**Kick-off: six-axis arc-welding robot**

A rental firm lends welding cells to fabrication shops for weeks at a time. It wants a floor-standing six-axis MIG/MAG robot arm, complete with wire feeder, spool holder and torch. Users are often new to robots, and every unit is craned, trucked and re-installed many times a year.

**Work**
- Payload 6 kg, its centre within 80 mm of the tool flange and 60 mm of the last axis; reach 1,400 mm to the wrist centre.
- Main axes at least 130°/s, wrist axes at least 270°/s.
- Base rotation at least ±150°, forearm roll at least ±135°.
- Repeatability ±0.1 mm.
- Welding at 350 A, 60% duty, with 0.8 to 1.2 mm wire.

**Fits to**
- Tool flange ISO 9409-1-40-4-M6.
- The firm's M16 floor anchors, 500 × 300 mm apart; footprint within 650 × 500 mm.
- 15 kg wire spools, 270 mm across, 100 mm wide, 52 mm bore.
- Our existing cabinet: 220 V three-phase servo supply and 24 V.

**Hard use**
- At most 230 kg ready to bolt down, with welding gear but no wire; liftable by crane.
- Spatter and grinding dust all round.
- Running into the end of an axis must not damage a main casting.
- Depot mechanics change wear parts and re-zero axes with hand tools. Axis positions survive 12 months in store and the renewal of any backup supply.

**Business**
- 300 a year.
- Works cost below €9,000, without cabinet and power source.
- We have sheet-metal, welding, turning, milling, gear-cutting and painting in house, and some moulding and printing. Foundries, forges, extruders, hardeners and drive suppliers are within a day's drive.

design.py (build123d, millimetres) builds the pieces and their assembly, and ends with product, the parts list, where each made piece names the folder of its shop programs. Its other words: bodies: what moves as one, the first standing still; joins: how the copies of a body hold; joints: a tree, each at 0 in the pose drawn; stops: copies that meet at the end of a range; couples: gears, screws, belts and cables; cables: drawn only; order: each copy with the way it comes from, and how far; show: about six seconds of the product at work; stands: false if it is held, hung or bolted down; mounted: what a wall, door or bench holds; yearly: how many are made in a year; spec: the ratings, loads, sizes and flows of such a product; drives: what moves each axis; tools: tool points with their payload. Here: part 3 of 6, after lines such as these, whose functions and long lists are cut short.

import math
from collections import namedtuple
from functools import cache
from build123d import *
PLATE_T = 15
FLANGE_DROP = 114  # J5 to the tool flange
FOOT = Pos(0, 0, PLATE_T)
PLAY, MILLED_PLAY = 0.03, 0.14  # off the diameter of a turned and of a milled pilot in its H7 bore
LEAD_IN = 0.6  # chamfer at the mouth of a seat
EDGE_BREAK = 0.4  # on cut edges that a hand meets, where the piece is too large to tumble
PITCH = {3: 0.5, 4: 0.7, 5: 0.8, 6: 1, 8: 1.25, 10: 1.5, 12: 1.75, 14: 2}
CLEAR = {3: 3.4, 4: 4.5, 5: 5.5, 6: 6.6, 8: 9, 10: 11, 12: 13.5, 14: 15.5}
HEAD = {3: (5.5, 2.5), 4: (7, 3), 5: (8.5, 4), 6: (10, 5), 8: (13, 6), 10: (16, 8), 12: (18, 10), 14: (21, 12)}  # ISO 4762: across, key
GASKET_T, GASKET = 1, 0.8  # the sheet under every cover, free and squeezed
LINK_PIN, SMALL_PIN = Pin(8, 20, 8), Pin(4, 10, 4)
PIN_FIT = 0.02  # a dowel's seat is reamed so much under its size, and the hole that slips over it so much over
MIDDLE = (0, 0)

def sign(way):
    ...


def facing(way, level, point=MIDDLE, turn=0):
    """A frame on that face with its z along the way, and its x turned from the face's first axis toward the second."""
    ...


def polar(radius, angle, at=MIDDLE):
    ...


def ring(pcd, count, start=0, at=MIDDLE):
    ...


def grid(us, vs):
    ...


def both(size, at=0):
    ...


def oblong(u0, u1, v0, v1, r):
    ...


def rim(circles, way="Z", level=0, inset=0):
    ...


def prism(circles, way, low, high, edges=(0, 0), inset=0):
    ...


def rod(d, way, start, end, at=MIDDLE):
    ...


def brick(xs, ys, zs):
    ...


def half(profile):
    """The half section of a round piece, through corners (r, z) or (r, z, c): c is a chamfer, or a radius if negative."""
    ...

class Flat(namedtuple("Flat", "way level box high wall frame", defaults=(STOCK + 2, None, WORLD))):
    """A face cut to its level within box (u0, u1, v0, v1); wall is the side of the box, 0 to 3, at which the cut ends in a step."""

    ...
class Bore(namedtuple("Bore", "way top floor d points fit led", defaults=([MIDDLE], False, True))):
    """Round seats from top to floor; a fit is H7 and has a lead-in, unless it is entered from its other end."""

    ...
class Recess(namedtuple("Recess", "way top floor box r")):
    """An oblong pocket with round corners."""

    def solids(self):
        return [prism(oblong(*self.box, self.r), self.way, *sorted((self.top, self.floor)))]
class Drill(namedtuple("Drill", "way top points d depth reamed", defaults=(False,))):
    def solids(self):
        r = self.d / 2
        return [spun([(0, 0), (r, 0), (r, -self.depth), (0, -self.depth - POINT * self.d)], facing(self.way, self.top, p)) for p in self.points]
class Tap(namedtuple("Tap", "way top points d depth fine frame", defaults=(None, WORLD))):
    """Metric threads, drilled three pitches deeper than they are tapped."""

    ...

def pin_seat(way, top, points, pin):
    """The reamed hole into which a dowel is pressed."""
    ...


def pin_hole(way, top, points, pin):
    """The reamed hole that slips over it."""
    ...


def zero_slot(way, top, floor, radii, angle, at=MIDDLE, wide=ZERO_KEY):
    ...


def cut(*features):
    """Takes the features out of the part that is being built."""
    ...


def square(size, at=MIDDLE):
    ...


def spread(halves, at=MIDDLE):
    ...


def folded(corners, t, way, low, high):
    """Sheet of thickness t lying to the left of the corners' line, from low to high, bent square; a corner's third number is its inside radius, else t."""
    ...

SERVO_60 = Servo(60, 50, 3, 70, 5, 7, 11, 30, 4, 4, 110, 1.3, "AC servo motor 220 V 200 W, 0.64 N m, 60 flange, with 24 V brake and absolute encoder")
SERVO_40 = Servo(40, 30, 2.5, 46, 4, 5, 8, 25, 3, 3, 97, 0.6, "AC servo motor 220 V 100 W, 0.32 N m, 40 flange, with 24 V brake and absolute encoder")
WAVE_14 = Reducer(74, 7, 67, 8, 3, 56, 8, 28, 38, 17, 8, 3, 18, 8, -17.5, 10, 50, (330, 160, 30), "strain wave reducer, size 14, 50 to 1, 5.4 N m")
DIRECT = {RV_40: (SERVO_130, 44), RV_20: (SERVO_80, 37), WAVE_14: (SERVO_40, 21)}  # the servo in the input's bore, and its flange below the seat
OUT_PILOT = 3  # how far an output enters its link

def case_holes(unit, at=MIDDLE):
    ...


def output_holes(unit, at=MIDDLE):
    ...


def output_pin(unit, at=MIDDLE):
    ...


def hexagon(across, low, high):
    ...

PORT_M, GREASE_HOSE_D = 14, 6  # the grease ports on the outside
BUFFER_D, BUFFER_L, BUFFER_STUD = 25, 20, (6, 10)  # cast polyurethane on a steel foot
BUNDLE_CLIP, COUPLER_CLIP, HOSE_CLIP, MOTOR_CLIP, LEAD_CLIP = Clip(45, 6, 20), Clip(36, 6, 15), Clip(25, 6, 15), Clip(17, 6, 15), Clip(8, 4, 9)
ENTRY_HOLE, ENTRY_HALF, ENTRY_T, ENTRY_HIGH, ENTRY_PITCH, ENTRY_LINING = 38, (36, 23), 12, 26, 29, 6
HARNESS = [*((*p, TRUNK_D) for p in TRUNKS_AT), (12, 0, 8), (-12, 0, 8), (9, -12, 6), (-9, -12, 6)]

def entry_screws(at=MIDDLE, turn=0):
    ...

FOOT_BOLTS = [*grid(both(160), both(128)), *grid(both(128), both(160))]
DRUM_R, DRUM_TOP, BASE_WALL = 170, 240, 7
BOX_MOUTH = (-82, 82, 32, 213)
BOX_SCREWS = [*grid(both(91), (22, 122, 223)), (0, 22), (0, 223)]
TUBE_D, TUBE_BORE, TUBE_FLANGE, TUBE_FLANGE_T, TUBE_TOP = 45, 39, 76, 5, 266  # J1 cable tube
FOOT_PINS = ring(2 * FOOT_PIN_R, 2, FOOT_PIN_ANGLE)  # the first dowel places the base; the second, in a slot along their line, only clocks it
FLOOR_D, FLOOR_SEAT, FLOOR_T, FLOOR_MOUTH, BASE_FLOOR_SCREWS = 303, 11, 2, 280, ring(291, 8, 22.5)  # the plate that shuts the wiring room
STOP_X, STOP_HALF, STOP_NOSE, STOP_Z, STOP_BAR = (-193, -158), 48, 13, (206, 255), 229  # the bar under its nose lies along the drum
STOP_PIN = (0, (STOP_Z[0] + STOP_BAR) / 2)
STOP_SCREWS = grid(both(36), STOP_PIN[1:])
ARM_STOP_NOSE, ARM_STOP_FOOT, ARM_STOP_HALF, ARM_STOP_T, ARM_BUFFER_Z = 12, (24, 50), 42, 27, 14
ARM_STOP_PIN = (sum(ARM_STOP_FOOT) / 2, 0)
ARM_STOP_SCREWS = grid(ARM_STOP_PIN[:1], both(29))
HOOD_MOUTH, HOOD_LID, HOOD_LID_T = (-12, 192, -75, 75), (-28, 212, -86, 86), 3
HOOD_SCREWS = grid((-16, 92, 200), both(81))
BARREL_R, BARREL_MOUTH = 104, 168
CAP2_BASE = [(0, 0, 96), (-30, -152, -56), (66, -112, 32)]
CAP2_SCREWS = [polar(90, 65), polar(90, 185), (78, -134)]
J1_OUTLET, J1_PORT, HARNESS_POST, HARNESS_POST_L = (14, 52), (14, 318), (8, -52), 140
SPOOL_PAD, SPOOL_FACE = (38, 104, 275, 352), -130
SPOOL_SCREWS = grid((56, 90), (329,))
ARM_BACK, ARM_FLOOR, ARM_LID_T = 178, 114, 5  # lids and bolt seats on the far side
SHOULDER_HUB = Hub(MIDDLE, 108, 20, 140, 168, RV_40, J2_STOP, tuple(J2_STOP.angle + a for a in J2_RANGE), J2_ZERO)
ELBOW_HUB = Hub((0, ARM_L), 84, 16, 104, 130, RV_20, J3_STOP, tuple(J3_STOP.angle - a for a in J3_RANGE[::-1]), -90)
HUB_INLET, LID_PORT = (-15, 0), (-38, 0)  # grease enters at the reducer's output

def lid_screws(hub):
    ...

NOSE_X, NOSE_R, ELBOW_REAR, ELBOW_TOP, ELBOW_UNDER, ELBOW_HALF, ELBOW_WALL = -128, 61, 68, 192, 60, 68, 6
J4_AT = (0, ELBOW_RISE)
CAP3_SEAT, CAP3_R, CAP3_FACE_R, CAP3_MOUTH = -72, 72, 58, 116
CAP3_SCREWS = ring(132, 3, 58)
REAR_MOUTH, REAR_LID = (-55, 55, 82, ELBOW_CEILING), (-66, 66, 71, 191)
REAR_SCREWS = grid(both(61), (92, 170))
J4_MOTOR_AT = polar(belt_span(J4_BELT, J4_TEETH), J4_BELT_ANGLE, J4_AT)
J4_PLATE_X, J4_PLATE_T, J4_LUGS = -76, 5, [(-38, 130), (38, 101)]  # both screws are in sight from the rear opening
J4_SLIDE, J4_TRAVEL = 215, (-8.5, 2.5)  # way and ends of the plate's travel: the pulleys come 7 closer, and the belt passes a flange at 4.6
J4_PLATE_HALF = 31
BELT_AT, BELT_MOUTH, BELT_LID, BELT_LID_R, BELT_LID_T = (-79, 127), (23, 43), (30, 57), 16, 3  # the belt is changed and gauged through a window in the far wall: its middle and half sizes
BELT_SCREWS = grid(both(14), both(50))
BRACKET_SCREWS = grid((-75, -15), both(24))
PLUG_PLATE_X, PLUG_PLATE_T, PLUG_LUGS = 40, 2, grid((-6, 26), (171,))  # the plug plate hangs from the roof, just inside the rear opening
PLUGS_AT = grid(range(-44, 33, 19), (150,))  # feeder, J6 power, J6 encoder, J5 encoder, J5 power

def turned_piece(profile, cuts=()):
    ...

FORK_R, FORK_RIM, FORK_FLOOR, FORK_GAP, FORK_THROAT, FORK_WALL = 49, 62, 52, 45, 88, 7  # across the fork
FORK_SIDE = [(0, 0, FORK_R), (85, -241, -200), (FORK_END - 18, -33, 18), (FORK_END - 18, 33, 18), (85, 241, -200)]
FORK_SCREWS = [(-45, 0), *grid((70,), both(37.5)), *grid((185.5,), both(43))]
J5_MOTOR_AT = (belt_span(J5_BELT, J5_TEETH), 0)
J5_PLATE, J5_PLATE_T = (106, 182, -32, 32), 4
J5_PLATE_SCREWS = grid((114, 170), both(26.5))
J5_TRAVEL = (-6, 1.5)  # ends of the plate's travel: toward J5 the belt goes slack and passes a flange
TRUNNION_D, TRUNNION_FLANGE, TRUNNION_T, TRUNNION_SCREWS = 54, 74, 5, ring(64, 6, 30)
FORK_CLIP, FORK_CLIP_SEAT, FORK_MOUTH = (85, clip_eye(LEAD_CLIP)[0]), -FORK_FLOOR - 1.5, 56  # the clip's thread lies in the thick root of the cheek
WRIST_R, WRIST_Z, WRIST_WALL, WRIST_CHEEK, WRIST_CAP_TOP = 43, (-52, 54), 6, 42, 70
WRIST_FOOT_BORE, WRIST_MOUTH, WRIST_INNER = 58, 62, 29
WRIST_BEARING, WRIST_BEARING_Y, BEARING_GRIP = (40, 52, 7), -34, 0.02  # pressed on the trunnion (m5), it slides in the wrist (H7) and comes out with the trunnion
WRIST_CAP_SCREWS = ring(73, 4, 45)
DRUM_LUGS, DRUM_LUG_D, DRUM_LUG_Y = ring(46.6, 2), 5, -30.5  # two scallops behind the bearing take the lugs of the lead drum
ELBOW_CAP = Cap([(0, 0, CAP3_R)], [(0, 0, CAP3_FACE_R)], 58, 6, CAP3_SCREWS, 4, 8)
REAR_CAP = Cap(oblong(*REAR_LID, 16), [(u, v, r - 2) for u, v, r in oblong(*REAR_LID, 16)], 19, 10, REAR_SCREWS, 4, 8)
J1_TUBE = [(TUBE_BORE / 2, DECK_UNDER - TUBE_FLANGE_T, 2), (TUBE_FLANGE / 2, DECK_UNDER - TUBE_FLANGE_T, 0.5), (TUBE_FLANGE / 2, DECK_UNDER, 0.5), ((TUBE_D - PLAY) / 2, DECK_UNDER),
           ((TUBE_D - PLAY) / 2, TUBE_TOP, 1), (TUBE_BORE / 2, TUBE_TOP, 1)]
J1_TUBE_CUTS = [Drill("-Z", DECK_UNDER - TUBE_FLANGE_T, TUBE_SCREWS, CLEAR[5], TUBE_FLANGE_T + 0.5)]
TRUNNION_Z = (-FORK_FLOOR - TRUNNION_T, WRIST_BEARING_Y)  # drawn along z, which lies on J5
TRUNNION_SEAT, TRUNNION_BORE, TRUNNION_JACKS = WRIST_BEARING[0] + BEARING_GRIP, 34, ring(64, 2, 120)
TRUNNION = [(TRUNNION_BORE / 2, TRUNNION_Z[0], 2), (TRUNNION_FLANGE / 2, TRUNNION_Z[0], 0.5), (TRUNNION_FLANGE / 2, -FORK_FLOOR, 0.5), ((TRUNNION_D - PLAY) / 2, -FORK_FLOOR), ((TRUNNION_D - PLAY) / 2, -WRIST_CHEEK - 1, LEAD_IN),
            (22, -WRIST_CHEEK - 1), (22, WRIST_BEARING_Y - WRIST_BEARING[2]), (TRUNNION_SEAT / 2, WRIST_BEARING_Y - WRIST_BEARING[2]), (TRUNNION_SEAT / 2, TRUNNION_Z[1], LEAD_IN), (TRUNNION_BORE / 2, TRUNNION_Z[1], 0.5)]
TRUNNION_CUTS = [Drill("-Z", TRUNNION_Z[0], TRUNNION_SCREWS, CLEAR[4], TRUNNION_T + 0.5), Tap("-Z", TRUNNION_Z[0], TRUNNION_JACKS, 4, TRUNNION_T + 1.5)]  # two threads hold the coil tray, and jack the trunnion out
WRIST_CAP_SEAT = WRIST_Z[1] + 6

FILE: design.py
WRIST_CAP = [(WRIST_MOUTH / 2, WRIST_Z[1], 0.5), (WRIST_R, WRIST_Z[1], 0.5), (WRIST_R, WRIST_CAP_TOP, -8), (0, WRIST_CAP_TOP), (0, WRIST_CAP_TOP - 5), (WRIST_MOUTH / 2, WRIST_CAP_TOP - 5)]
WRIST_CAP_CUTS = [Bore("+Z", WRIST_CAP_TOP, WRIST_CAP_SEAT, 6.5, WRIST_CAP_SCREWS), Drill("+Z", WRIST_CAP_SEAT, WRIST_CAP_SCREWS, CLEAR[3], 7)]
J6_SEAT, J6_R = -70, 42
J6_MOTOR, J6_OUT = J6_SEAT + DIRECT[WAVE_14][1], J6_SEAT - WAVE_14.rise
MOTOR_FLANGE = [(WAVE_14.pilot / 2, J6_SEAT, LEAD_IN), (J6_R, J6_SEAT, 0.5), (J6_R, WRIST_Z[0], 0.5), ((WRIST_FOOT_BORE - PLAY) / 2, WRIST_Z[0]), ((WRIST_FOOT_BORE - PLAY) / 2, J6_MOTOR, LEAD_IN),
                (SERVO_40.pilot / 2, J6_MOTOR, LEAD_IN), (SERVO_40.pilot / 2, J6_SEAT + WAVE_14.depth + 0.5), (WAVE_14.pilot / 2, J6_SEAT + WAVE_14.depth + 0.5)]
MOTOR_FLANGE_CUTS = [Tap("+Z", J6_MOTOR, ring(SERVO_40.pcd, 4, 45), 4, 8.2), Drill("+Z", WRIST_Z[0], case_holes(WAVE_14), CLEAR[3], WRIST_Z[0] - J6_SEAT + 0.5)]
NOSE_END, NOSE_SEAT, J6_SEAL = -108, -88, (50, 58, 4)
J6_SEAL_Z = NOSE_END + 1 + J6_SEAL[2]
NOSE = [(J6_SEAL[1] / 2, NOSE_END, LEAD_IN), (38.5, NOSE_END, 0.6), (J6_R, -82), (J6_R, J6_SEAT - 0.5, 0.5), (WAVE_14.od / 2 + 0.05, J6_SEAT - 0.5, LEAD_IN), (WAVE_14.od / 2 + 0.05, J6_SEAT - WAVE_14.ft),
        (WAVE_14.pilot / 2 + 0.2, J6_SEAT - WAVE_14.ft), (WAVE_14.pilot / 2 + 0.2, J6_SEAL_Z), (J6_SEAL[1] / 2, J6_SEAL_Z)]
J6_ZERO_KEY = 3
NOSE_CUTS = [Bore("-Z", NOSE_END, NOSE_SEAT, 6.2, case_holes(WAVE_14)), Drill("-Z", NOSE_SEAT, case_holes(WAVE_14), CLEAR[3], 12),
             zero_slot("-Z", NOSE_END, NOSE_END + 3, (33, 43), 180, wide=J6_ZERO_KEY)]
TOOL_RECESS, TOOL_SEAT, TOOL_SCREWS, TOOL_DOWEL = 25, -FLANGE_DROP + 9, ring(40, 4, 45), [(20, 0)]  # ISO 9409-1-40-4-M6
TOOL_FLANGE = [(TOOL_RECESS / 2, -FLANGE_DROP, LEAD_IN), (J6_SEAL[0] / 2, -FLANGE_DROP, 1), (J6_SEAL[0] / 2, J6_OUT + OUT_PILOT, 0.5), (WAVE_14.out / 2, J6_OUT + OUT_PILOT, LEAD_IN), (WAVE_14.out / 2, J6_OUT),
               (0, J6_OUT), (0, TOOL_SEAT), (TOOL_RECESS / 2, TOOL_SEAT)]
TOOL_FLANGE_CUTS = [Tap("-Z", -FLANGE_DROP, TOOL_SCREWS, 6, 9.5), Drill("-Z", -FLANGE_DROP, TOOL_DOWEL, 6, 7, True), Drill("-Z", TOOL_SEAT, output_holes(WAVE_14), CLEAR[3], 8),
                    zero_slot("-Z", -FLANGE_DROP, 3 - FLANGE_DROP, (22, 29), 180, wide=J6_ZERO_KEY), pin_hole("+Z", J6_OUT, *output_pin(WAVE_14))]
STOP_BLOCK = oblong(*both(STOP_HALF), *STOP_Z, 2)  # drawn along z, outward from the base
STOP_T, STOP_SEAT, STOP_REBATE, STOP_STEP = STOP_X[1] - STOP_X[0], 9, 10, (17, 222)  # the rebate clears the turret; the bar steps back under the nose
STOP_BUFFER = (STOP_Z[1] - BUFFER_D / 2, STOP_T - BUFFER_D / 2)
STOP_CUTS = [Flat("+Z", STOP_STEP[0], (*both(STOP_HALF + 2), STOP_Z[0] - 2, STOP_STEP[1]), STOP_T - STOP_STEP[0], wall=3),
             Bore("+Z", STOP_T, STOP_SEAT, 17, STOP_SCREWS), Drill("+Z", STOP_SEAT, STOP_SCREWS, CLEAR[10], STOP_SEAT + 0.5),
             Flat("-Z", STOP_REBATE, (*both(STOP_HALF + 2), DRUM_TOP - 1, STOP_Z[1] + 2), STOP_REBATE, wall=2), pin_seat("-Z", 0, [STOP_PIN], LINK_PIN),
             *(Flat("+Y", STOP_BAR, (*sorted((s * STOP_NOSE, s * (STOP_HALF + 2))), -1, STOP_T + 1), STOP_Z[1] - STOP_BAR, wall=int(s < 0)) for s in (1, -1)),
             *(Tap(way, sign(way) * STOP_NOSE, [STOP_BUFFER], BUFFER_STUD[0], BUFFER_STUD[1] + 2) for way in ("+X", "-X"))]
ARM_STOP = [(-6, 3 - ARM_STOP_NOSE, 3), (ARM_STOP_FOOT[0] - 11, -ARM_STOP_NOSE - 11, -11), *oblong(*ARM_STOP_FOOT, *both(ARM_STOP_HALF), 6)[-1:], *oblong(*ARM_STOP_FOOT, *both(ARM_STOP_HALF), 6)[:3],
            (ARM_STOP_FOOT[0] - 11, ARM_STOP_NOSE + 11, -11), (-6, ARM_STOP_NOSE - 3, 3)]
ARM_STOP_CUTS = [Drill("-Z", 0, ARM_STOP_SCREWS, CLEAR[12], ARM_STOP_T + 0.5), pin_seat("-Z", 0, [ARM_STOP_PIN], LINK_PIN),
                 Tap("+Y", ARM_STOP_NOSE, [(0, ARM_BUFFER_Z)], BUFFER_STUD[0], 2 * ARM_STOP_NOSE + 2)]

SENSOR_Z, SENSOR_R = (-130, -232), 34
SENSOR_SCREWS, SENSOR_NOSE = ring(58, 4), ring(30, 4, 45)
SENSOR_PILOT, SENSOR_PINS = (18, 3), ([polar(28, 22.5)], [(0, 15)])  # each end of the sensor has a pilot and a dowel
TORCH_AT, TORCH_D, CLAMP_Z, CLAMP_HALF, CLAMP_GAP, CLAMP_CAP_T = (0, -105), 28, (-268, SENSOR_Z[1]), 26, 0.5, 20
CLAMP_SCREWS = grid(both(20), both(9, sum(CLAMP_Z) / 2))
CLAMP_FACE, CAP_FACE = TORCH_AT[1] + CLAMP_GAP, TORCH_AT[1] - CLAMP_GAP
TORCH_BRACKET = [(0, 0, 26), (-41, -50, -26), (3 - CLAMP_HALF, -84, 3), (1 - CLAMP_HALF, CLAMP_FACE + 1, 1), (CLAMP_HALF - 1, CLAMP_FACE + 1, 1), (CLAMP_HALF - 3, -84, 3), (41, -50, -26)]
BRACKET_SEAT, CLAMP_SEAT = CLAMP_Z[1] - 13, CAP_FACE - 14
TORCH_KEY = [(0, sum(CLAMP_Z) / 2)]  # a dowel in the seat enters the torch's keyway
TORCH_BRACKET_CUTS = [Bore("-Z", CLAMP_Z[0], CLAMP_Z[1] + 0.5, TORCH_D, [TORCH_AT]), Bore("-Z", CLAMP_Z[0], BRACKET_SEAT, 10, SENSOR_NOSE), Drill("-Z", BRACKET_SEAT, SENSOR_NOSE, CLEAR[5], 14),
                      Bore("+Z", CLAMP_Z[1], CLAMP_Z[1] - SENSOR_PILOT[1] - 0.5, SENSOR_PILOT[0], fit=True), pin_seat("+Z", CLAMP_Z[1], SENSOR_PINS[1], SMALL_PIN),
                      Tap("-Y", CLAMP_FACE, CLAMP_SCREWS, 5, 12), Drill("-Y", TORCH_AT[1] + TORCH_D / 2 - 1, TORCH_KEY, SMALL_PIN.d - PIN_FIT, SMALL_PIN.length - SMALL_PIN.proud + 1, True)]
CLAMP_CAP = oblong(*both(CLAMP_HALF), CAP_FACE - CLAMP_CAP_T, CAP_FACE, 1.5)
CLAMP_CAP_CUTS = [TORCH_BRACKET_CUTS[0], Bore("-Y", CAP_FACE - CLAMP_CAP_T, CLAMP_SEAT, 9.5, CLAMP_SCREWS), Drill("-Y", CLAMP_SEAT, CLAMP_SCREWS, CLEAR[5], 15)]


def make_j1_cable_tube():
    return turned_piece(J1_TUBE, J1_TUBE_CUTS)


def make_trunnion():
    return turned_piece(TRUNNION, TRUNNION_CUTS)


def make_wrist_cap():
    return turned_piece(WRIST_CAP, WRIST_CAP_CUTS)


def make_j6_motor_flange():
    return turned_piece(MOTOR_FLANGE, MOTOR_FLANGE_CUTS)


def make_wrist_nose():
    return turned_piece(NOSE, NOSE_CUTS)


def make_tool_flange():
    return turned_piece(TOOL_FLANGE, TOOL_FLANGE_CUTS)


def milled_piece(outline, low, high, cuts):
    with BuildPart() as piece:
        extrude(Face(rim(outline, "Z", low)), high - low, dir=(0, 0, 1))
        cut(*cuts)
    return piece.part


def make_stop_block():
    return milled_piece(STOP_BLOCK, 0, STOP_T, STOP_CUTS)


@cache
def make_arm_stop():
    return milled_piece(ARM_STOP, 0, ARM_STOP_T, ARM_STOP_CUTS)


def make_torch_bracket():
    return milled_piece(TORCH_BRACKET, *CLAMP_Z, TORCH_BRACKET_CUTS)


def make_clamp_cap():
    return milled_piece(CLAMP_CAP, *CLAMP_Z, CLAMP_CAP_CUTS)


# ---------------------------------------------------------------- J5 coil, drawn along z, outward on the near side
# The two J6 leads lie side by side and wind like a clock spring between a drum on the wrist and a tray on the fork. Their 500 mm can make 2.5 to 3.4 turns; J5 takes them from 2.6 to 3.2.
COIL_LEAD, COIL_PITCH, COIL_TURNS, COIL_ENTRY = 4, 4.2, 3.17, 40
DRUM_D, DRUM_BORE, DRUM_WINDOW, DRUM_FLANGE, DRUM_FLANGE_Z, DRUM_WEB_Z = 32, 28, (85, 195), 47.4, (31, 33), (34, 40)
DRUM_LEADS = grid(both(8), (-2,))
TRAY, TRAY_WALL, TRAY_MOUTH, TRAY_WINDOW = [(3.5, -1.5, 39), (3.5, 1.5, 39)], 1.2, 48, (3, 45)
TRAY_FOOT, TRAY_SEAT, TRAY_Z = -TRUNNION_Z[0], 60.5, (62.5, 74)
TRAY_ROOM = (TRAY_Z[0] + TRAY_WALL, TRAY_Z[1] - TRAY_WALL)
TRAY_SCREWS = [(x, -y) for x, y in TRUNNION_JACKS]
COIL_LAYERS = both(COIL_PITCH / 2, sum(TRAY_ROOM) / 2)


def sector(angles, low, high, at=MIDDLE, reach=80):
    return Solid.extrude(Face(Wire.make_polygon([(*p, low) for p in (at, *(polar(reach, angle, at) for angle in angles))])), (0, 0, high - low))


def make_lead_drum():
    """It turns with the wrist and lines the trunnion; its lugs lie captive behind the bearing's outer ring."""
    low, flange = DRUM_FLANGE_Z
    with BuildPart() as drum:
        revolve(half([(DRUM_BORE / 2, low, 0.8), (DRUM_FLANGE / 2, low), (DRUM_FLANGE / 2, flange), (DRUM_D / 2, flange), (DRUM_D / 2, TRAY_Z[1]), (DRUM_BORE / 2, TRAY_Z[1])]), Axis.Z)
        add([rod(DRUM_LUG_D - 0.5, "Z", -DRUM_LUG_Y, -WRIST_BEARING_Y - 0.4, p) for p in DRUM_LUGS])
        add(rod(DRUM_D - 1, "Z", *DRUM_WEB_Z) & brick(both(DRUM_D), (DRUM_LEADS[0][1] - COIL_LEAD, DRUM_D), DRUM_WEB_Z))  # the web that grips the leads; their plugs pass beside it
        add([prism([(*p, COIL_LEAD / 2), (p[0], p[1] - 2 * COIL_LEAD, COIL_LEAD / 2)], "Z", *DRUM_WEB_Z) for p in DRUM_LEADS], mode=Mode.SUBTRACT)
        add(sector(DRUM_WINDOW, TRAY_FOOT, TRAY_Z[1]), mode=Mode.SUBTRACT)
    return drum.part

def make_coil_tray():
    with BuildPart() as tray:
        add([rod(TRUNNION_FLANGE, "Z", TRAY_FOOT, TRAY_Z[0]), prism(TRAY, "Z", *TRAY_Z, (0, 1))])
        add([prism(TRAY, "Z", *TRAY_ROOM, inset=TRAY_WALL), rod(TRAY_MOUTH, "Z", TRAY_ROOM[1], TRAY_Z[1]), rod(TRUNNION_BORE, "Z", TRAY_FOOT, TRAY_ROOM[0])], mode=Mode.SUBTRACT)
        add(sector(TRAY_WINDOW, *TRAY_ROOM, TRAY[1][:2]), mode=Mode.SUBTRACT)
        add([rod(8, "Z", TRAY_FOOT, TRAY_FOOT + 4.6, p) for p in TRUNNION_SCREWS], mode=Mode.SUBTRACT)  # over the heads of the trunnion's screws
        cut(Bore("+Z", TRAY_Z[1], TRAY_SEAT, 8.4, TRAY_SCREWS), Bore("+Z", TRAY_SEAT, TRAY_FOOT, CLEAR[4], TRAY_SCREWS))
    return tray.part


# ---------------------------------------------------------------- flat pieces: outline, thickness, laser-cut openings, then drilled and tapped holes
Blank = namedtuple("Blank", "outline t openings drilled", defaults=((),))


def rounds(d, points):
    return [[(*p, d / 2)] for p in points]


def slots(d, travel, angle, points):
    return [[(*polar(s * travel, angle, p), d / 2) for s in (-1, 1)] for p in points]


def through(t, points, d, fine=None):
    return Tap("+Z", t, points, d, t + 2 * (fine or PITCH[d]), fine)


REAR_T, REAR_HALF, REAR_Z = 4, 99, (13, 232)
HAN_AT, HAN_SCREWS = [(-4, 85), (-56, 85)], (16, 41.5)  # power and signal connectors, size 10 B
GAS_AT = [(-60, 177), (-12, 198)]  # to the hose, and from the cylinder
REAR_PORT = (52, 44)  # J1's grease inlet
CELL_D, CELL_L, CELL_RISE = 26, 50, 15
CELLS_AT, HOLDER_HOLES = grid(both(14.5), (0,)), grid((0,), both(14))
HATCH_AT, HATCH_HALF, HATCH_MOUTH, HATCH_T = (43, 177), (42, 38), (30, 32), 3  # the cells come out on a hatch in the connector plate
HATCH_SCREWS = grid(both(36, HATCH_AT[0]), both(26, HATCH_AT[1]))
HATCH_OUTLINE, HATCH_OPENING = oblong(*spread(HATCH_HALF, HATCH_AT), 6), oblong(*spread(HATCH_MOUTH, HATCH_AT), 3)
BOARD_AT, BOARD_SIZE, BOARD_T, BOARD_CORNER, STANDOFF = (52, 85), (46, 64), 1.6, 2, 8
BOARD_HOLES = grid(both(18), both(27))
BOARD_POSTS = [(BOARD_AT[0] + u, BOARD_AT[1] + v) for u, v in BOARD_HOLES]
HAN_POINTS = [p for y, z in HAN_AT for p in grid(both(HAN_SCREWS[0], y), both(HAN_SCREWS[1], z))]
MOUNTING_PLATE = Blank(oblong(-282, 290, -220, 220, 8), PLATE_T, rounds(18, grid((-246, 254), both(150))), [through(PLATE_T, FOOT_BOLTS, 12), Drill("+Z", PLATE_T, FOOT_PINS, LINK_PIN.d - PIN_FIT, PLATE_T + 1, True)])
CONNECTOR_PLATE = Blank(oblong(*both(REAR_HALF), *REAR_Z, 8), REAR_T,
                        [*rounds(CLEAR[5], BOX_SCREWS), *(oblong(*both(17.5, y), *both(32, z), 2) for y, z in HAN_AT), *rounds(14.5, [*GAS_AT, REAR_PORT]), HATCH_OPENING],
                        [through(REAR_T, HAN_POINTS + HATCH_SCREWS, 4), through(REAR_T, BOARD_POSTS, 3)])
BATTERY_HATCH = Blank(HATCH_OUTLINE, HATCH_T, rounds(CLEAR[4], HATCH_SCREWS), [through(HATCH_T, [(HATCH_AT[0] + v, HATCH_AT[1] + u) for u, v in HOLDER_HOLES], 3)])
FLOOR_PLATE = Blank([(0, 0, FLOOR_D / 2)], FLOOR_T, rounds(CLEAR[5], BASE_FLOOR_SCREWS))
HOOD_COVER = Blank(oblong(*HOOD_LID, 8), HOOD_LID_T, rounds(CLEAR[4], HOOD_SCREWS))
J4_SLOTS = [[polar(-travel, J4_SLIDE, p) for travel in J4_TRAVEL] for p in J4_LUGS]
J4_CORNERS = oblong(*square(J4_PLATE_HALF, J4_MOTOR_AT), 6)
J4_MOTOR_PLATE = Blank([J4_CORNERS[0], (J4_CORNERS[0][0] + 16, 70, -10), *((*p, 8) for p in J4_SLOTS[1]), (*J4_AT, -15), *((*p, 8) for p in J4_SLOTS[0][::-1]), J4_CORNERS[3]], J4_PLATE_T,
                       [*rounds(SERVO_60.pilot + 0.3, [J4_MOTOR_AT]), *([(*p, CLEAR[6] / 2) for p in ends] for ends in J4_SLOTS)], [through(J4_PLATE_T, ring(SERVO_60.pcd, 4, 45, J4_MOTOR_AT), 5)])
BELT_COVER = Blank(oblong(*spread(BELT_LID), BELT_LID_R), BELT_LID_T, rounds(CLEAR[4], BELT_SCREWS))
LEAD_SOCKET, GROMMET_D = (5.5, 7.5), 22  # half sizes of a lead's socket, and the hole on J4 that passes the plugs
PLUG_ROW = oblong(PLUGS_AT[0][0] - 9, PLUGS_AT[-1][0] + 9, *both(12, PLUGS_AT[0][1]), 3)
PLUG_PLATE = Blank([(*J4_AT, 17), *PLUG_ROW[:2], *((*p, 6) for p in PLUG_LUGS[::-1]), *PLUG_ROW[2:], (-33, 124, -14)], PLUG_PLATE_T,
                   [*rounds(CLEAR[5], PLUG_LUGS), *rounds(GROMMET_D, [J4_AT]), *(oblong(*both(LEAD_SOCKET[0] + 0.1, y), *both(LEAD_SOCKET[1] + 0.1, z), 0.5) for y, z in PLUGS_AT)])
J5_SLOTS = [[(x - travel, z, CLEAR[4] / 2) for travel in J5_TRAVEL] for x, z in J5_PLATE_SCREWS]
J5_MOTOR_PLATE = Blank(oblong(*J5_PLATE, 5), J5_PLATE_T, [*rounds(SERVO_40.pilot + 0.3, [J5_MOTOR_AT]), *J5_SLOTS],
                       [through(J5_PLATE_T, ring(SERVO_40.pcd, 4, 45, J5_MOTOR_AT), 4)])
SHOULDER_LID, ELBOW_LID = (Blank([(0, 0, hub.lid / 2)], ARM_LID_T, rounds(CLEAR[5], lid_screws(hub._replace(at=MIDDLE))) + rounds(ENTRY_HOLE, [MIDDLE]),
                                 [through(ARM_LID_T, entry_screws(turn=90), 5), through(ARM_LID_T, [LID_PORT], PORT_M, 1.5)]) for hub in (SHOULDER_HUB, ELBOW_HUB))


def gasket(outline, opening, size, screws):
    return Blank(outline, GASKET_T, [opening, *rounds(CLEAR[size], screws)])


GASKETS = {
    "Floor gasket": gasket(FLOOR_PLATE.outline, [(0, 0, FLOOR_MOUTH / 2)], 5, BASE_FLOOR_SCREWS),
    "Connector gasket": gasket(CONNECTOR_PLATE.outline, oblong(*BOX_MOUTH, 10), 5, BOX_SCREWS),
    "Hatch gasket": gasket(HATCH_OUTLINE, HATCH_OPENING, 4, HATCH_SCREWS),
    "Hood gasket": gasket(HOOD_COVER.outline, oblong(*HOOD_MOUTH, 8), 4, HOOD_SCREWS),
    "Shoulder gasket": gasket(CAP2_BASE, [(0, 0, BARREL_MOUTH / 2)], 5, CAP2_SCREWS),
    "Shoulder lid gasket": gasket(SHOULDER_LID.outline, [(0, 0, SHOULDER_HUB.mouth / 2)], 5, lid_screws(SHOULDER_HUB)),
    "Elbow lid gasket": gasket(ELBOW_LID.outline, [(0, 0, ELBOW_HUB.mouth / 2)], 5, lid_screws(ELBOW_HUB._replace(at=MIDDLE))),
    "Elbow gasket": gasket(ELBOW_CAP.base, [(0, 0, CAP3_MOUTH / 2)], 4, CAP3_SCREWS),
    "Rear gasket": gasket(REAR_CAP.base, oblong(*REAR_MOUTH, 10), 4, REAR_SCREWS),
    "Belt gasket": gasket(BELT_COVER.outline, oblong(*spread(BELT_MOUTH), 10), 4, BELT_SCREWS),
    "Fork gasket": gasket(FORK_SIDE, [(u, v, r - FORK_WALL - 1.5) for u, v, r in FORK_SIDE], 3, FORK_SCREWS),
    "Wrist gasket": gasket([(0, 0, WRIST_R)], [(0, 0, WRIST_MOUTH / 2)], 3, WRIST_CAP_SCREWS),
}


def blank_face(blank):
    return Face(rim(blank.outline), [rim(opening) for opening in blank.openings])


def flat_piece(blank):
    with BuildPart() as plate:
        extrude(blank_face(blank), blank.t, dir=(0, 0, 1))
        cut(*blank.drilled)
    return plate.part


def make_mounting_plate():
    with BuildPart() as plate:
        extrude(blank_face(MOUNTING_PLATE), PLATE_T, dir=(0, 0, 1))
        chamfer(plate.faces().filter_by(Axis.Z).edges(), EDGE_BREAK)
        cut(*MOUNTING_PLATE.drilled)
    return plate.part


def make_connector_plate():
    return flat_piece(CONNECTOR_PLATE)


def make_battery_hatch():
    return flat_piece(BATTERY_HATCH)


def make_floor_plate():
    return flat_piece(FLOOR_PLATE)


def make_hood_cover():
    return flat_piece(HOOD_COVER)


def make_j4_motor_plate():
    return flat_piece(J4_MOTOR_PLATE)


def make_belt_cover():
    return flat_piece(BELT_COVER)


def make_plug_plate():
    return flat_piece(PLUG_PLATE)


def make_j5_motor_plate():
    return flat_piece(J5_MOTOR_PLATE)


def make_shoulder_lid():
    return flat_piece(SHOULDER_LID)


def make_elbow_lid():
    return flat_piece(ELBOW_LID)


def make_floor_gasket():
    return flat_piece(GASKETS["Floor gasket"])


def make_connector_gasket():
    return flat_piece(GASKETS["Connector gasket"])


def make_hatch_gasket():
    return flat_piece(GASKETS["Hatch gasket"])


def make_hood_gasket():
    return flat_piece(GASKETS["Hood gasket"])


def make_shoulder_gasket():
    return flat_piece(GASKETS["Shoulder gasket"])


def make_shoulder_lid_gasket():
    return flat_piece(GASKETS["Shoulder lid gasket"])


def make_elbow_lid_gasket():
    return flat_piece(GASKETS["Elbow lid gasket"])


def make_elbow_gasket():
    return flat_piece(GASKETS["Elbow gasket"])


def make_rear_gasket():
    return flat_piece(GASKETS["Rear gasket"])


def make_belt_gasket():
    return flat_piece(GASKETS["Belt gasket"])


def make_fork_gasket():
    return flat_piece(GASKETS["Fork gasket"])


def make_wrist_gasket():
    return flat_piece(GASKETS["Wrist gasket"])


def make_battery_board():
    plate = flat_piece(Blank(oblong(*both(BOARD_SIZE[0] / 2), *both(BOARD_SIZE[1] / 2), BOARD_CORNER), BOARD_T, rounds(3.2, BOARD_HOLES)))
    with BuildPart() as board:
        add(plate)
        add([brick(both(2.2, x), both(1.3, 5), (1, BOARD_T + 2.3)) for x in both(10)])  # a diode for each cell
    return board.part


# ---------------------------------------------------------------- bent pieces: the section's corners, thickness, the axis and ends of its width, openings (way, face, outlines)
Bent = namedtuple("Bent", "corners t way width openings wing notches", defaults=(None, ()))
FEEDER_X, FEEDER_HALF, FEEDER_Z, FEEDER_T = (-153, 43), 115, (230, 419), 1.5
FEEDER_IN = (FEEDER_Z[0] + FEEDER_T, FEEDER_Z[1] - FEEDER_T)
DOOR_UNDER, HINGE_Y, HINGE_X, HINGE_LEAF = 242, -50, (-105, -5), 11
ROOF_R = 10
ROOF_NOTCHES = [(FEEDER_X, (s * (FEEDER_HALF - ROOF_R), s * FEEDER_HALF), (FEEDER_Z[1] - ROOF_R + 1, FEEDER_Z[1])) for s in (-1, 1)]  # the end walls clear the roof's bends
LATCH, LATCH_TRAVEL, LATCH_BITE = (-59, -38, 254, 292), 6, 4  # the slide latch's cut-out; its pawl lies behind the shell's lip
PARTITION_Y, WIRE = -25, (-58, 330)
END_X = (FEEDER_X[0] + 12, FEEDER_X[1] - 12)
TOP_SCREWS, FLOOR_SCREWS = grid(END_X, (-22, 95)), grid(END_X, both(92))
PARTITION_SCREWS = grid((-112, 10), (PARTITION_Y + 13,))
FEEDER_BOLTS = grid((-75, -15), both(86))
CLINCH = {3: (4.2, 6.3, 1.5), 6: (8.75, 11, 4)}  # self-clinching nuts: hole, across, high
LEAF_SCREWS = [[p for x in HINGE_X for p in grid(both(11, x), (HINGE_Y + s * HINGE_LEAF,))] for s in (1, -1)]
DRIVE_AT, DRIVE_SCREWS = (-56, WIRE[1] - 23), grid((-116, 4), (283, 377))
SOCKET_SCREWS = ring(54, 3, 90, WIRE)
VALVE_AT, POWER_AT, CONTROL_AT = (-108, 84), (-133, 262), (20, 318)  # in the floor, the far wall and the back
POWER_M, WELD_LEAD_D = 22, 17  # 70 mm2 welding cable carries 400 A at 60% duty
SPARE_PORT, SPARE_PORT_D = (55, 385), 18  # in the front wall, for the hoses of a water-cooled torch
BRACKET_X, BRACKET_T = (-91, 2), 4
SPOOL_AT, SPOOL_LEAN, SPOOL_ARM_T, SPOOL_ARM_L, SPOOL_ARM_HALF, SPOOL_TAB = (158, 492), 44, 8, 236, 34, 92
SPOOL = FOOT * facing("-Y", SPOOL_FACE, SPOOL_AT, SPOOL_LEAN)  # x along the spool arm, z toward the spool
SPINDLE_SCREWS, CONDUIT_Z = ring(50, 3), 72


def on_spool_arm(x, z):
    return polar(math.dist((x, z), SPOOL_AT), math.degrees(math.atan2(z - SPOOL_AT[1], x - SPOOL_AT[0])) - SPOOL_LEAN)


def end_wall(x, inward):
    corners = [(x + 22 * inward, FEEDER_IN[1]), (x, FEEDER_IN[1]), (x, FEEDER_IN[0]), (x + 22 * inward, FEEDER_IN[0])]
    return corners[::inward]


def nut_holes(points, d=3):
    return rounds(CLINCH[d][0], points)


def flange_holes(top, floor):
    return [("Z", FEEDER_IN[1], nut_holes(top)), ("Z", FEEDER_IN[0], nut_holes(floor))]


FEEDER_SHELL = Bent([(-FEEDER_HALF, DOOR_UNDER - 1), (-FEEDER_HALF, FEEDER_Z[0]), (FEEDER_HALF, FEEDER_Z[0]), (FEEDER_HALF, FEEDER_Z[1], ROOF_R), (HINGE_Y + 1, FEEDER_Z[1])], FEEDER_T, "X", FEEDER_X,
                    [("Z", FEEDER_Z[0], rounds(CLEAR[3], FLOOR_SCREWS + PARTITION_SCREWS) + nut_holes(FEEDER_BOLTS, 6) + rounds(14.5, [VALVE_AT])), ("Y", FEEDER_HALF, rounds(POWER_M + 0.5, [POWER_AT])),
                     ("Z", FEEDER_Z[1], rounds(CLEAR[3], TOP_SCREWS + PARTITION_SCREWS) + nut_holes(LEAF_SCREWS[0]))])
FEEDER_DOOR = Bent([(HINGE_Y - 1, FEEDER_Z[1]), (-FEEDER_HALF, FEEDER_Z[1], ROOF_R), (-FEEDER_HALF, DOOR_UNDER)], FEEDER_T, "X", FEEDER_X,
                   [("Y", -FEEDER_HALF, [oblong(*LATCH, 2)]), ("Z", FEEDER_Z[1], nut_holes(LEAF_SCREWS[1]))])
FEEDER_FRONT = Bent(end_wall(FEEDER_X[0], 1), FEEDER_T, "Y", both(FEEDER_HALF - 3),
                    [("X", FEEDER_X[0], rounds(32, [WIRE]) + rounds(SPARE_PORT_D, [SPARE_PORT]) + nut_holes(SOCKET_SCREWS)), *flange_holes(TOP_SCREWS[:2], FLOOR_SCREWS[:2])], notches=ROOF_NOTCHES)
FEEDER_BACK = Bent(end_wall(FEEDER_X[1], -1), FEEDER_T, "Y", both(FEEDER_HALF - 3),
                   [("X", FEEDER_X[1], rounds(14.5, [WIRE, CONTROL_AT])), *flange_holes(TOP_SCREWS[2:], FLOOR_SCREWS[2:])], notches=ROOF_NOTCHES)
FEEDER_PARTITION = Bent([(PARTITION_Y + 24, FEEDER_IN[1]), (PARTITION_Y, FEEDER_IN[1]), (PARTITION_Y, FEEDER_IN[0]), (PARTITION_Y + 24, FEEDER_IN[0])], FEEDER_T, "X", (FEEDER_X[0] + 25, FEEDER_X[1] - 25),
                        [("Y", PARTITION_Y, rounds(62, [DRIVE_AT]) + rounds(CLEAR[5], DRIVE_SCREWS)), *flange_holes(PARTITION_SCREWS, PARTITION_SCREWS)])
FEEDER_BRACKET = Bent([(-100, FEEDER_Z[0] - BRACKET_T), (-52, FEEDER_Z[0] - BRACKET_T), (-52, ELBOW_TOP), (52, ELBOW_TOP), (52, FEEDER_Z[0] - BRACKET_T), (100, FEEDER_Z[0] - BRACKET_T)], BRACKET_T, "X", BRACKET_X,
                      [("Z", ELBOW_TOP, slots(CLEAR[6], 4, 0, BRACKET_SCREWS)), ("Z", FEEDER_Z[0], rounds(CLEAR[6], FEEDER_BOLTS))])
SPOOL_ARM = Bent([(0, 0), (SPOOL_ARM_L, 0, 1.5 * SPOOL_ARM_T), (SPOOL_ARM_L, SPOOL_TAB)], SPOOL_ARM_T, "Y", both(SPOOL_ARM_HALF),
                 [("Z", 0, rounds(CLEAR[8], [on_spool_arm(*p) for p in SPOOL_SCREWS]) + rounds(CLEAR[6], SPINDLE_SCREWS)), ("X", SPOOL_ARM_L, rounds(14.5, [(0, CONDUIT_Z)]))],
                 wing=[(*on_spool_arm(46, 313), 5), (*on_spool_arm(99, 313), 5), (*on_spool_arm(114, 335), -10), (*on_spool_arm(170, 432), -8), (8, 0, 50), (170, 6 - SPOOL_ARM_HALF, 5), (170, SPOOL_ARM_HALF - 6, 5),
                       (0, 0, 50), (*on_spool_arm(97, 473), -10), (*on_spool_arm(51, 346), 10)])


def bent_piece(bent):
    with BuildPart() as sheet:
        add(folded(bent.corners, bent.t, bent.way, *bent.width))
        if bent.wing:
            extrude(Face(rim(bent.wing)), bent.t, dir=(0, 0, 1))
        for way, level, outlines in bent.openings:
            add([prism(outline, way, *both(bent.t + 0.5, level)) for outline in outlines], mode=Mode.SUBTRACT)
        for notch in bent.notches:
            add(brick(*notch), mode=Mode.SUBTRACT)
    return sheet.part


def make_feeder_shell():
    return bent_piece(FEEDER_SHELL)


def make_feeder_door():
    return bent_piece(FEEDER_DOOR)


def make_feeder_front():
    return bent_piece(FEEDER_FRONT)


def make_feeder_back():
    return bent_piece(FEEDER_BACK)


def make_feeder_partition():
    return bent_piece(FEEDER_PARTITION)


def make_feeder_bracket():
    return bent_piece(FEEDER_BRACKET)


def make_spool_arm():
    return bent_piece(SPOOL_ARM)


# ---------------------------------------------------------------- spool holder, for a 270 mm spool with a 52 mm bore
DISH_R, DISH_DEEP, DISH_T, DISH_EDGE, DISH_LEAN = 146, 65.5, 1.5, 10, 3
DISH_FLOOR_R = 138  # inside, at the bottom
SPINDLE_L = 128
WIRE_EXIT = (-78, -14)  # beside the arm's line: the window through which the wire leaves an empty and a full spool
DISH_WINDOW = Recess("+Z", DISH_DEEP, DISH_DEEP - 30, (104, 160, *WIRE_EXIT), 10)
DISH_TURN = sum(math.degrees(math.asin(y / DISH_R)) for y in WIRE_EXIT)  # of the outer half, so that the two windows meet
DISH_HOLES = [Drill("-Z", 0, [MIDDLE], 10.5, 3), Drill("-Z", 0, SPINDLE_SCREWS, CLEAR[6], 3)]


def dish_inside():
    return [(0, DISH_T), (DISH_FLOOR_R, DISH_T, -DISH_EDGE), (DISH_FLOOR_R + (DISH_DEEP - DISH_T) * math.tan(math.radians(DISH_LEAN)), DISH_DEEP, -DISH_T - 1.5)]


@cache
def make_spool_cover():
    lip = dish_inside()[-1][0]
    with BuildPart() as dish:
        revolve(half([*dish_inside(), (DISH_R, DISH_DEEP), (DISH_R, DISH_DEEP - DISH_T), (lip + DISH_T, DISH_DEEP - DISH_T, -1.5), (DISH_FLOOR_R + DISH_T, 0, -DISH_EDGE - DISH_T), (0, 0)]), Axis.Z)
        cut(DISH_WINDOW, *DISH_HOLES)
    return dish.part


RIM_CLIPS = (14, -89)  # degrees from the spool arm


@cache
def make_rim_clip():
    with BuildPart() as clip:
        add(prism(oblong(DISH_R - 5, DISH_R + 14, *both(13), 2), "Z", *both(5), (1, 1)))
        add([rod(2 * DISH_R - 3, "Z", *both(6)), rod(2 * DISH_R + 0.2, "Z", *both(DISH_T))], mode=Mode.SUBTRACT)
    return clip.part


SPINDLE_TAPS = Tap("-Z", 0, SPINDLE_SCREWS, 6, 8)
KNOB_TAP = Tap("-Z", 0, [MIDDLE], 10, 15)


def make_spool_spindle():
    return turned_piece([(0, 0), (35, 0), (35, 8), (12, 8), (12, SPINDLE_L - 3), (17, SPINDLE_L - 3), (17, SPINDLE_L), (5, SPINDLE_L), (5, SPINDLE_L + 14, 0.8), (0, SPINDLE_L + 14)], [SPINDLE_TAPS])


def make_spool_hub():
    with BuildPart() as hub:
        revolve(half([(12.05, 8), (52, 8, 1), (52, 14, 1), (25.5, 14), (25.5, 115), (38, 115, 1), (38, SPINDLE_L - 3, 2), (12.05, SPINDLE_L - 3), (12.05, 112), (21, 112), (21, 20), (12.05, 20)]), Axis.Z)
        add(rod(10, "Z", 14, 28, (44, 0)))  # driving pin
        add([rod(9, "Z", 114, SPINDLE_L, p) for p in ring(80, 8)], mode=Mode.SUBTRACT)
    return hub.part


def make_spool_knob():
    with BuildPart() as knob:
        revolve(half([(0, 0), (15, 0), (15, 6), (19, 8), (19, 24, -3), (0, 24)]), Axis.Z)
        add([rod(5, "Z", 7, 25, p) for p in ring(41, 10)], mode=Mode.SUBTRACT)
        cut(KNOB_TAP)
    return knob.part


# ---------------------------------------------------------------- bought fittings, each standing on the panel that carries it
Fitting = namedtuple("Fitting", "thread inward bore outside")
GAS_UNION = Fitting(14, 22, 8.2, [(9.5, 0), (9.5, 5), (7, 5), (7, 11, 1)])
CONDUIT_END = Fitting(14, 16, 8.2, [(10, 0), (10, 14, 1), (7, 14), (5.5, 120)])
POWER_SOCKET = Fitting(POWER_M, 16, 17, [(17, 0), (17, 10, 2)])
GREASE_PORT = Fitting(PORT_M, 12, 4, [(9.5, 0), (9.5, 5), (5, 5), (5, 15, 1.5)])
CONTROL_SOCKET = Fitting(14, 12, 6.2, [(10, 0), (10, 4), (8, 4), (8, 22, 2)])
VALVE_PORT = Fitting(14, 16, 8.2, [(11, 0), (11, 8), (8, 8), (8, 40, 1)])
NUT_T = 5


@cache
def make_fitting(thread, inward, bore, outside):
    return turned_piece([(bore / 2, -inward), (thread / 2, -inward, 0.5), (thread / 2, 0), *outside, (bore / 2, outside[-1][1])])


def fitting(kind):
    return make_fitting(*kind[:3], tuple(kind.outside))


def make_gas_valve():
    with BuildPart() as valve:
        add(fitting(VALVE_PORT))
        add(prism(oblong(-13, 13, 5, 40, 4), "Z", 10, 36))  # coil
    return valve.part


@cache
def make_panel_nut(thread):
    with BuildPart() as nut:
        add(hexagon(thread + 5, 0, NUT_T))
        Hole(thread / 2)
    return nut.part


def make_power_contact():
    r, back = POWER_SOCKET.bore / 2, -POWER_SOCKET.inward
    return turned_piece([(0, back - 4), (r + 2, back - 4, 0.5), (r + 2, back), (r, back), (r, 10), (6.5, 10), (6.5, -4), (7.7, -4), (7.7, -9), (6.5, -9), (6.5, -12), (0, -12)])


POWER_PLUG_END, COUPLER_L = 62, 80


def make_power_plug():
    with BuildPart() as plug:
        revolve(half([(0, -11), (6.5, -11, 1), (6.5, 10), (16, 10, 1.5), (16, 42), (WELD_LEAD_D / 2 + 2, POWER_PLUG_END), (0, POWER_PLUG_END)]), Axis.Z)
        add(brick((6, 7.4), both(2), (-8, -4)))  # the lug that locks in the contact's groove
    return plug.part


def make_welding_coupler():
    r, end = COUPLER_CLIP.d / 2, COUPLER_L / 2
    return turned_piece([(0, -end), (WELD_LEAD_D / 2 + 2, -end), (r, 22 - end), (r, end, 2), (6.5, end), (6.5, end - 22), (0, end - 22)])


def heavy_connector(pins):
    """Power comes in on pins and signals on sockets, with the coding pin in opposite corners, so that neither lead fits the other's place."""
    contacts, floor = grid(range(-10, 11, 4), range(-24, 25, 8)), 12 if pins else 20
    with BuildPart() as housing:
        add([prism(oblong(*both(21.5), *both(46.5), 4), "Z", 0, 5), prism(oblong(*both(19), *both(36), 5), "Z", 5, 29), prism(oblong(*both(17), *both(31), 2), "Z", -14, 0)])
        add(prism(oblong(*both(16), *both(33), 3), "Z", floor, 30), mode=Mode.SUBTRACT)
        if pins:
            add([rod(1.6, "Z", floor, floor + 10, p) for p in contacts])
        else:
            add([rod(2.4, "Z", floor - 10, floor + 1, p) for p in contacts], mode=Mode.SUBTRACT)
        add(rod(4, "Z", floor, 28, (12.5, 29) if pins else (-12.5, -29)))
        for s in (1, -1):  # latches
            lever = [(s * 26, 15, 6), (s * 46, 33, 4), (s * 28, 35, 4)][::s]
            add([prism(lever, "X", x, x + 2) for x in (-22, 20)] + [rod(3, "X", -21, 21, (s * 48, 34)), *(rod(5, "X", x, x + 6, (s * 26, 15)) for x in (-23, 17))])
        cut(Drill("+Z", 5, grid(*map(both, HAN_SCREWS)), CLEAR[4], 5))
    return housing.part


def make_connector():
    return heavy_connector(True)


def make_signal_connector():
    return heavy_connector(False)


SOCKET_Z, PLUG_Z = (-16, 8), (-2, 18)  # the ends of a lead's socket and of its plug, from the front of the plug plate


@cache
def make_lead_socket():
    """Six contacts on a 4.2 grid; it snaps into the plate from its wire side."""
    u, v = LEAD_SOCKET
    with BuildPart() as socket:
        add([prism(oblong(*both(u), *both(v), 0.5), "Z", *SOCKET_Z), brick(both(u - 1), both(v + 2), (-1.5, 0))])
        add([prism([(s * (v - 0.1), PLUG_PLATE_T + 0.6, 0.6), (s * (v - 0.6), PLUG_PLATE_T + 4, 0.6)], "X", *both(2)) for s in (-1, 1)])  # barbs
        add(prism(oblong(*both(u - 0.8), *both(v - 0.8), 0.5), "Z", PLUG_Z[0], SOCKET_Z[1]), mode=Mode.SUBTRACT)
    return socket.part


@cache
def make_lead_plug():
    u, v = (size - 0.85 for size in LEAD_SOCKET)
    with BuildPart() as plug:
        add(prism(oblong(*both(u), *both(v), 0.5), "Z", *PLUG_Z))
        add([brick(both(2), (v, v + 3), both(1, SOCKET_Z[1] + 3)), brick(both(2), (v + 1.8, v + 3), (SOCKET_Z[1] - 3, PLUG_Z[1]))])  # latch
    return plug.part


GROMMET_Z, GROMMET_LEADS = (-5, PLUG_PLATE_T + 3), grid(both(3), both(3))


def make_lead_grommet():
    r, (low, high) = GROMMET_D / 2 + 0.15, GROMMET_Z
    return turned_piece([(0, low), (r, low, 1), (r, PLUG_PLATE_T), (r + 2.5, PLUG_PLATE_T), (r + 2.5, high, 1), (0, high)], [Drill("+Z", high, GROMMET_LEADS, 4, high - low)])


BUNDLE_SPREAD, BUNDLE_PINCH = 1.15, 0.4  # the insert holds the harness's cables a little apart, each in a hole so much under its size


def make_bundle_insert():
    with BuildPart() as insert:
        Cylinder(BUNDLE_CLIP.d / 2 + 0.1, BUNDLE_CLIP.wide + 4)
        for x, y, d in HARNESS:
            with Locations((BUNDLE_SPREAD * x, BUNDLE_SPREAD * y)):
                Hole((d - BUNDLE_PINCH) / 2)
    return insert.part


POST_STUD = 10


def make_harness_post():
    with BuildPart() as pillar:
        add([hexagon(HEAD[6][0], 0, HARNESS_POST_L), rod(6, "Z", -POST_STUD, 0)])
        add(rod(6, "Z", HARNESS_POST_L - 18, HARNESS_POST_L), mode=Mode.SUBTRACT)
    return pillar.part


BUSH_BORE = 36


@cache
def make_tube_bush():
    return turned_piece([(BUSH_BORE / 2, -10), (TUBE_BORE / 2 + 0.05, -10, 0.5), (TUBE_BORE / 2 + 0.05, 0), (22, 0), (22, 3, 0.5), (BUSH_BORE / 2, 3, -2.5)])


FORK_LEADS, FORK_BUSH_L, FORK_BUSH_D = grid((-12, 0), both(6)), 12, FORK_MOUTH + 3.5


def make_fork_bush():
    return turned_piece([(0, -FORK_BUSH_L), (FORK_BUSH_D / 2, -FORK_BUSH_L, 3), (FORK_BUSH_D / 2, 0), (0, 0)], [Drill("+Z", 0, FORK_LEADS, 4, FORK_BUSH_L)])


BRAKE_R, TIE_Z, TIE_T = 0.42 * SERVO_40.flange, (25.4, 29), 1.2  # a tie holds the J6 motor's leads to its brake
TIED_LEADS = [polar(BRAKE_R + 2.1, angle) for angle in (190, 350)]


def make_lead_tie():
    loop = [(0, 0, BRAKE_R), (*TIED_LEADS[0], 2.1), (0, 0, BRAKE_R), (*TIED_LEADS[1], 2.1)]
    with BuildPart() as tie:
        add([prism(loop, "Z", *TIE_Z, inset=-TIE_T), brick(both(3), (BRAKE_R + 0.5, BRAKE_R + 5), (TIE_Z[0] - 1, TIE_Z[1] + 1))])
        add(prism(loop, "Z", TIE_Z[0] - 1, TIE_Z[1] + 1), mode=Mode.SUBTRACT)
    return tie.part


@cache
def make_blind_plug(d):
    return turned_piece([(0, -0.8 * d), (d / 2 + 0.15, -0.8 * d, 0.1 * d), (d / 2 + 0.15, 0), (0.75 * d, 0), (0.75 * d, 1.5, 0.5), (0, 1.5)])


def make_cell_holder():
    with BuildPart() as holder:
        add(prism(oblong(*both(29.5), *both(CELL_L / 2 + 3), 2), "Z", 0, CELL_RISE + 5))
        for u, _ in CELLS_AT:
            add([rod(CELL_D, "Y", *both(CELL_L / 2), (u, CELL_RISE)), brick(both(CELL_D / 2, u), both(CELL_L / 2), (CELL_RISE, 2 * CELL_RISE))], mode=Mode.SUBTRACT)
        cut(Bore("+Z", CELL_RISE + 5, 2, 6.5, HOLDER_HOLES), Drill("+Z", 2, HOLDER_HOLES, CLEAR[3], 2))
    return holder.part


@cache
def make_cell():
    return turned_piece([(0, -CELL_L / 2), (CELL_D / 2, -CELL_L / 2, 1), (CELL_D / 2, CELL_L / 2, 1), (0, CELL_L / 2)])


@cache
def make_standoff():
    with BuildPart() as post:
        add([hexagon(5.5, 0, STANDOFF), rod(3, "Z", -REAR_T, 0)])
        add(rod(3, "Z", 2, STANDOFF), mode=Mode.SUBTRACT)
    return post.part


@cache
def make_clinch_nut(d):
    hole, across, high = CLINCH[d]
    return turned_piece([(d / 2, -0.9), (hole / 2, -0.9), (hole / 2, 0), (across / 2, 0), (across / 2, high), (d / 2, high)])


@cache
def make_pin(d, length, c):
    return turned_piece([(0, 0), (d / 2, 0, c), (d / 2, length, c), (0, length)])


HINGE_Z = FEEDER_Z[1] + 4.2


@cache
def make_hinge_leaf(side):
    """One leaf of a friction hinge along x; the fixed leaf (1) has the outer knuckles and the pin."""
    knuckles = ((-18, -6), (6, 18)) if side > 0 else ((-6, 6),)
    with BuildPart() as leaf:
        add(brick(both(18), (side * 4.5, side * 17), (-4.2, -2.2)))
        for xs in knuckles:
            add([rod(8, "X", *xs), brick(xs, (0, side * 5), (-4.2, -2.2))])
        add(rod(4, "X", -6, 6), mode=Mode.ADD if side > 0 else Mode.SUBTRACT)
        cut(Drill("+Z", -2.2, grid(both(11), (side * HINGE_LEAF,)), CLEAR[3], 2))
    return leaf.part


LATCH_WALL, LATCH_BACK = 1.5, 10 - FEEDER_HALF
LATCH_ROOM = (LATCH[0] + LATCH_WALL, LATCH[1] - LATCH_WALL, LATCH[2] + LATCH_WALL, LATCH[3] - 4)
PAWL_X, PAWL_Y, PAWL_TIP = both(5, sum(LATCH[:2]) / 2), (FEEDER_T + 0.3 - FEEDER_HALF, 7 - FEEDER_HALF), DOOR_UNDER - 1 - LATCH_BITE
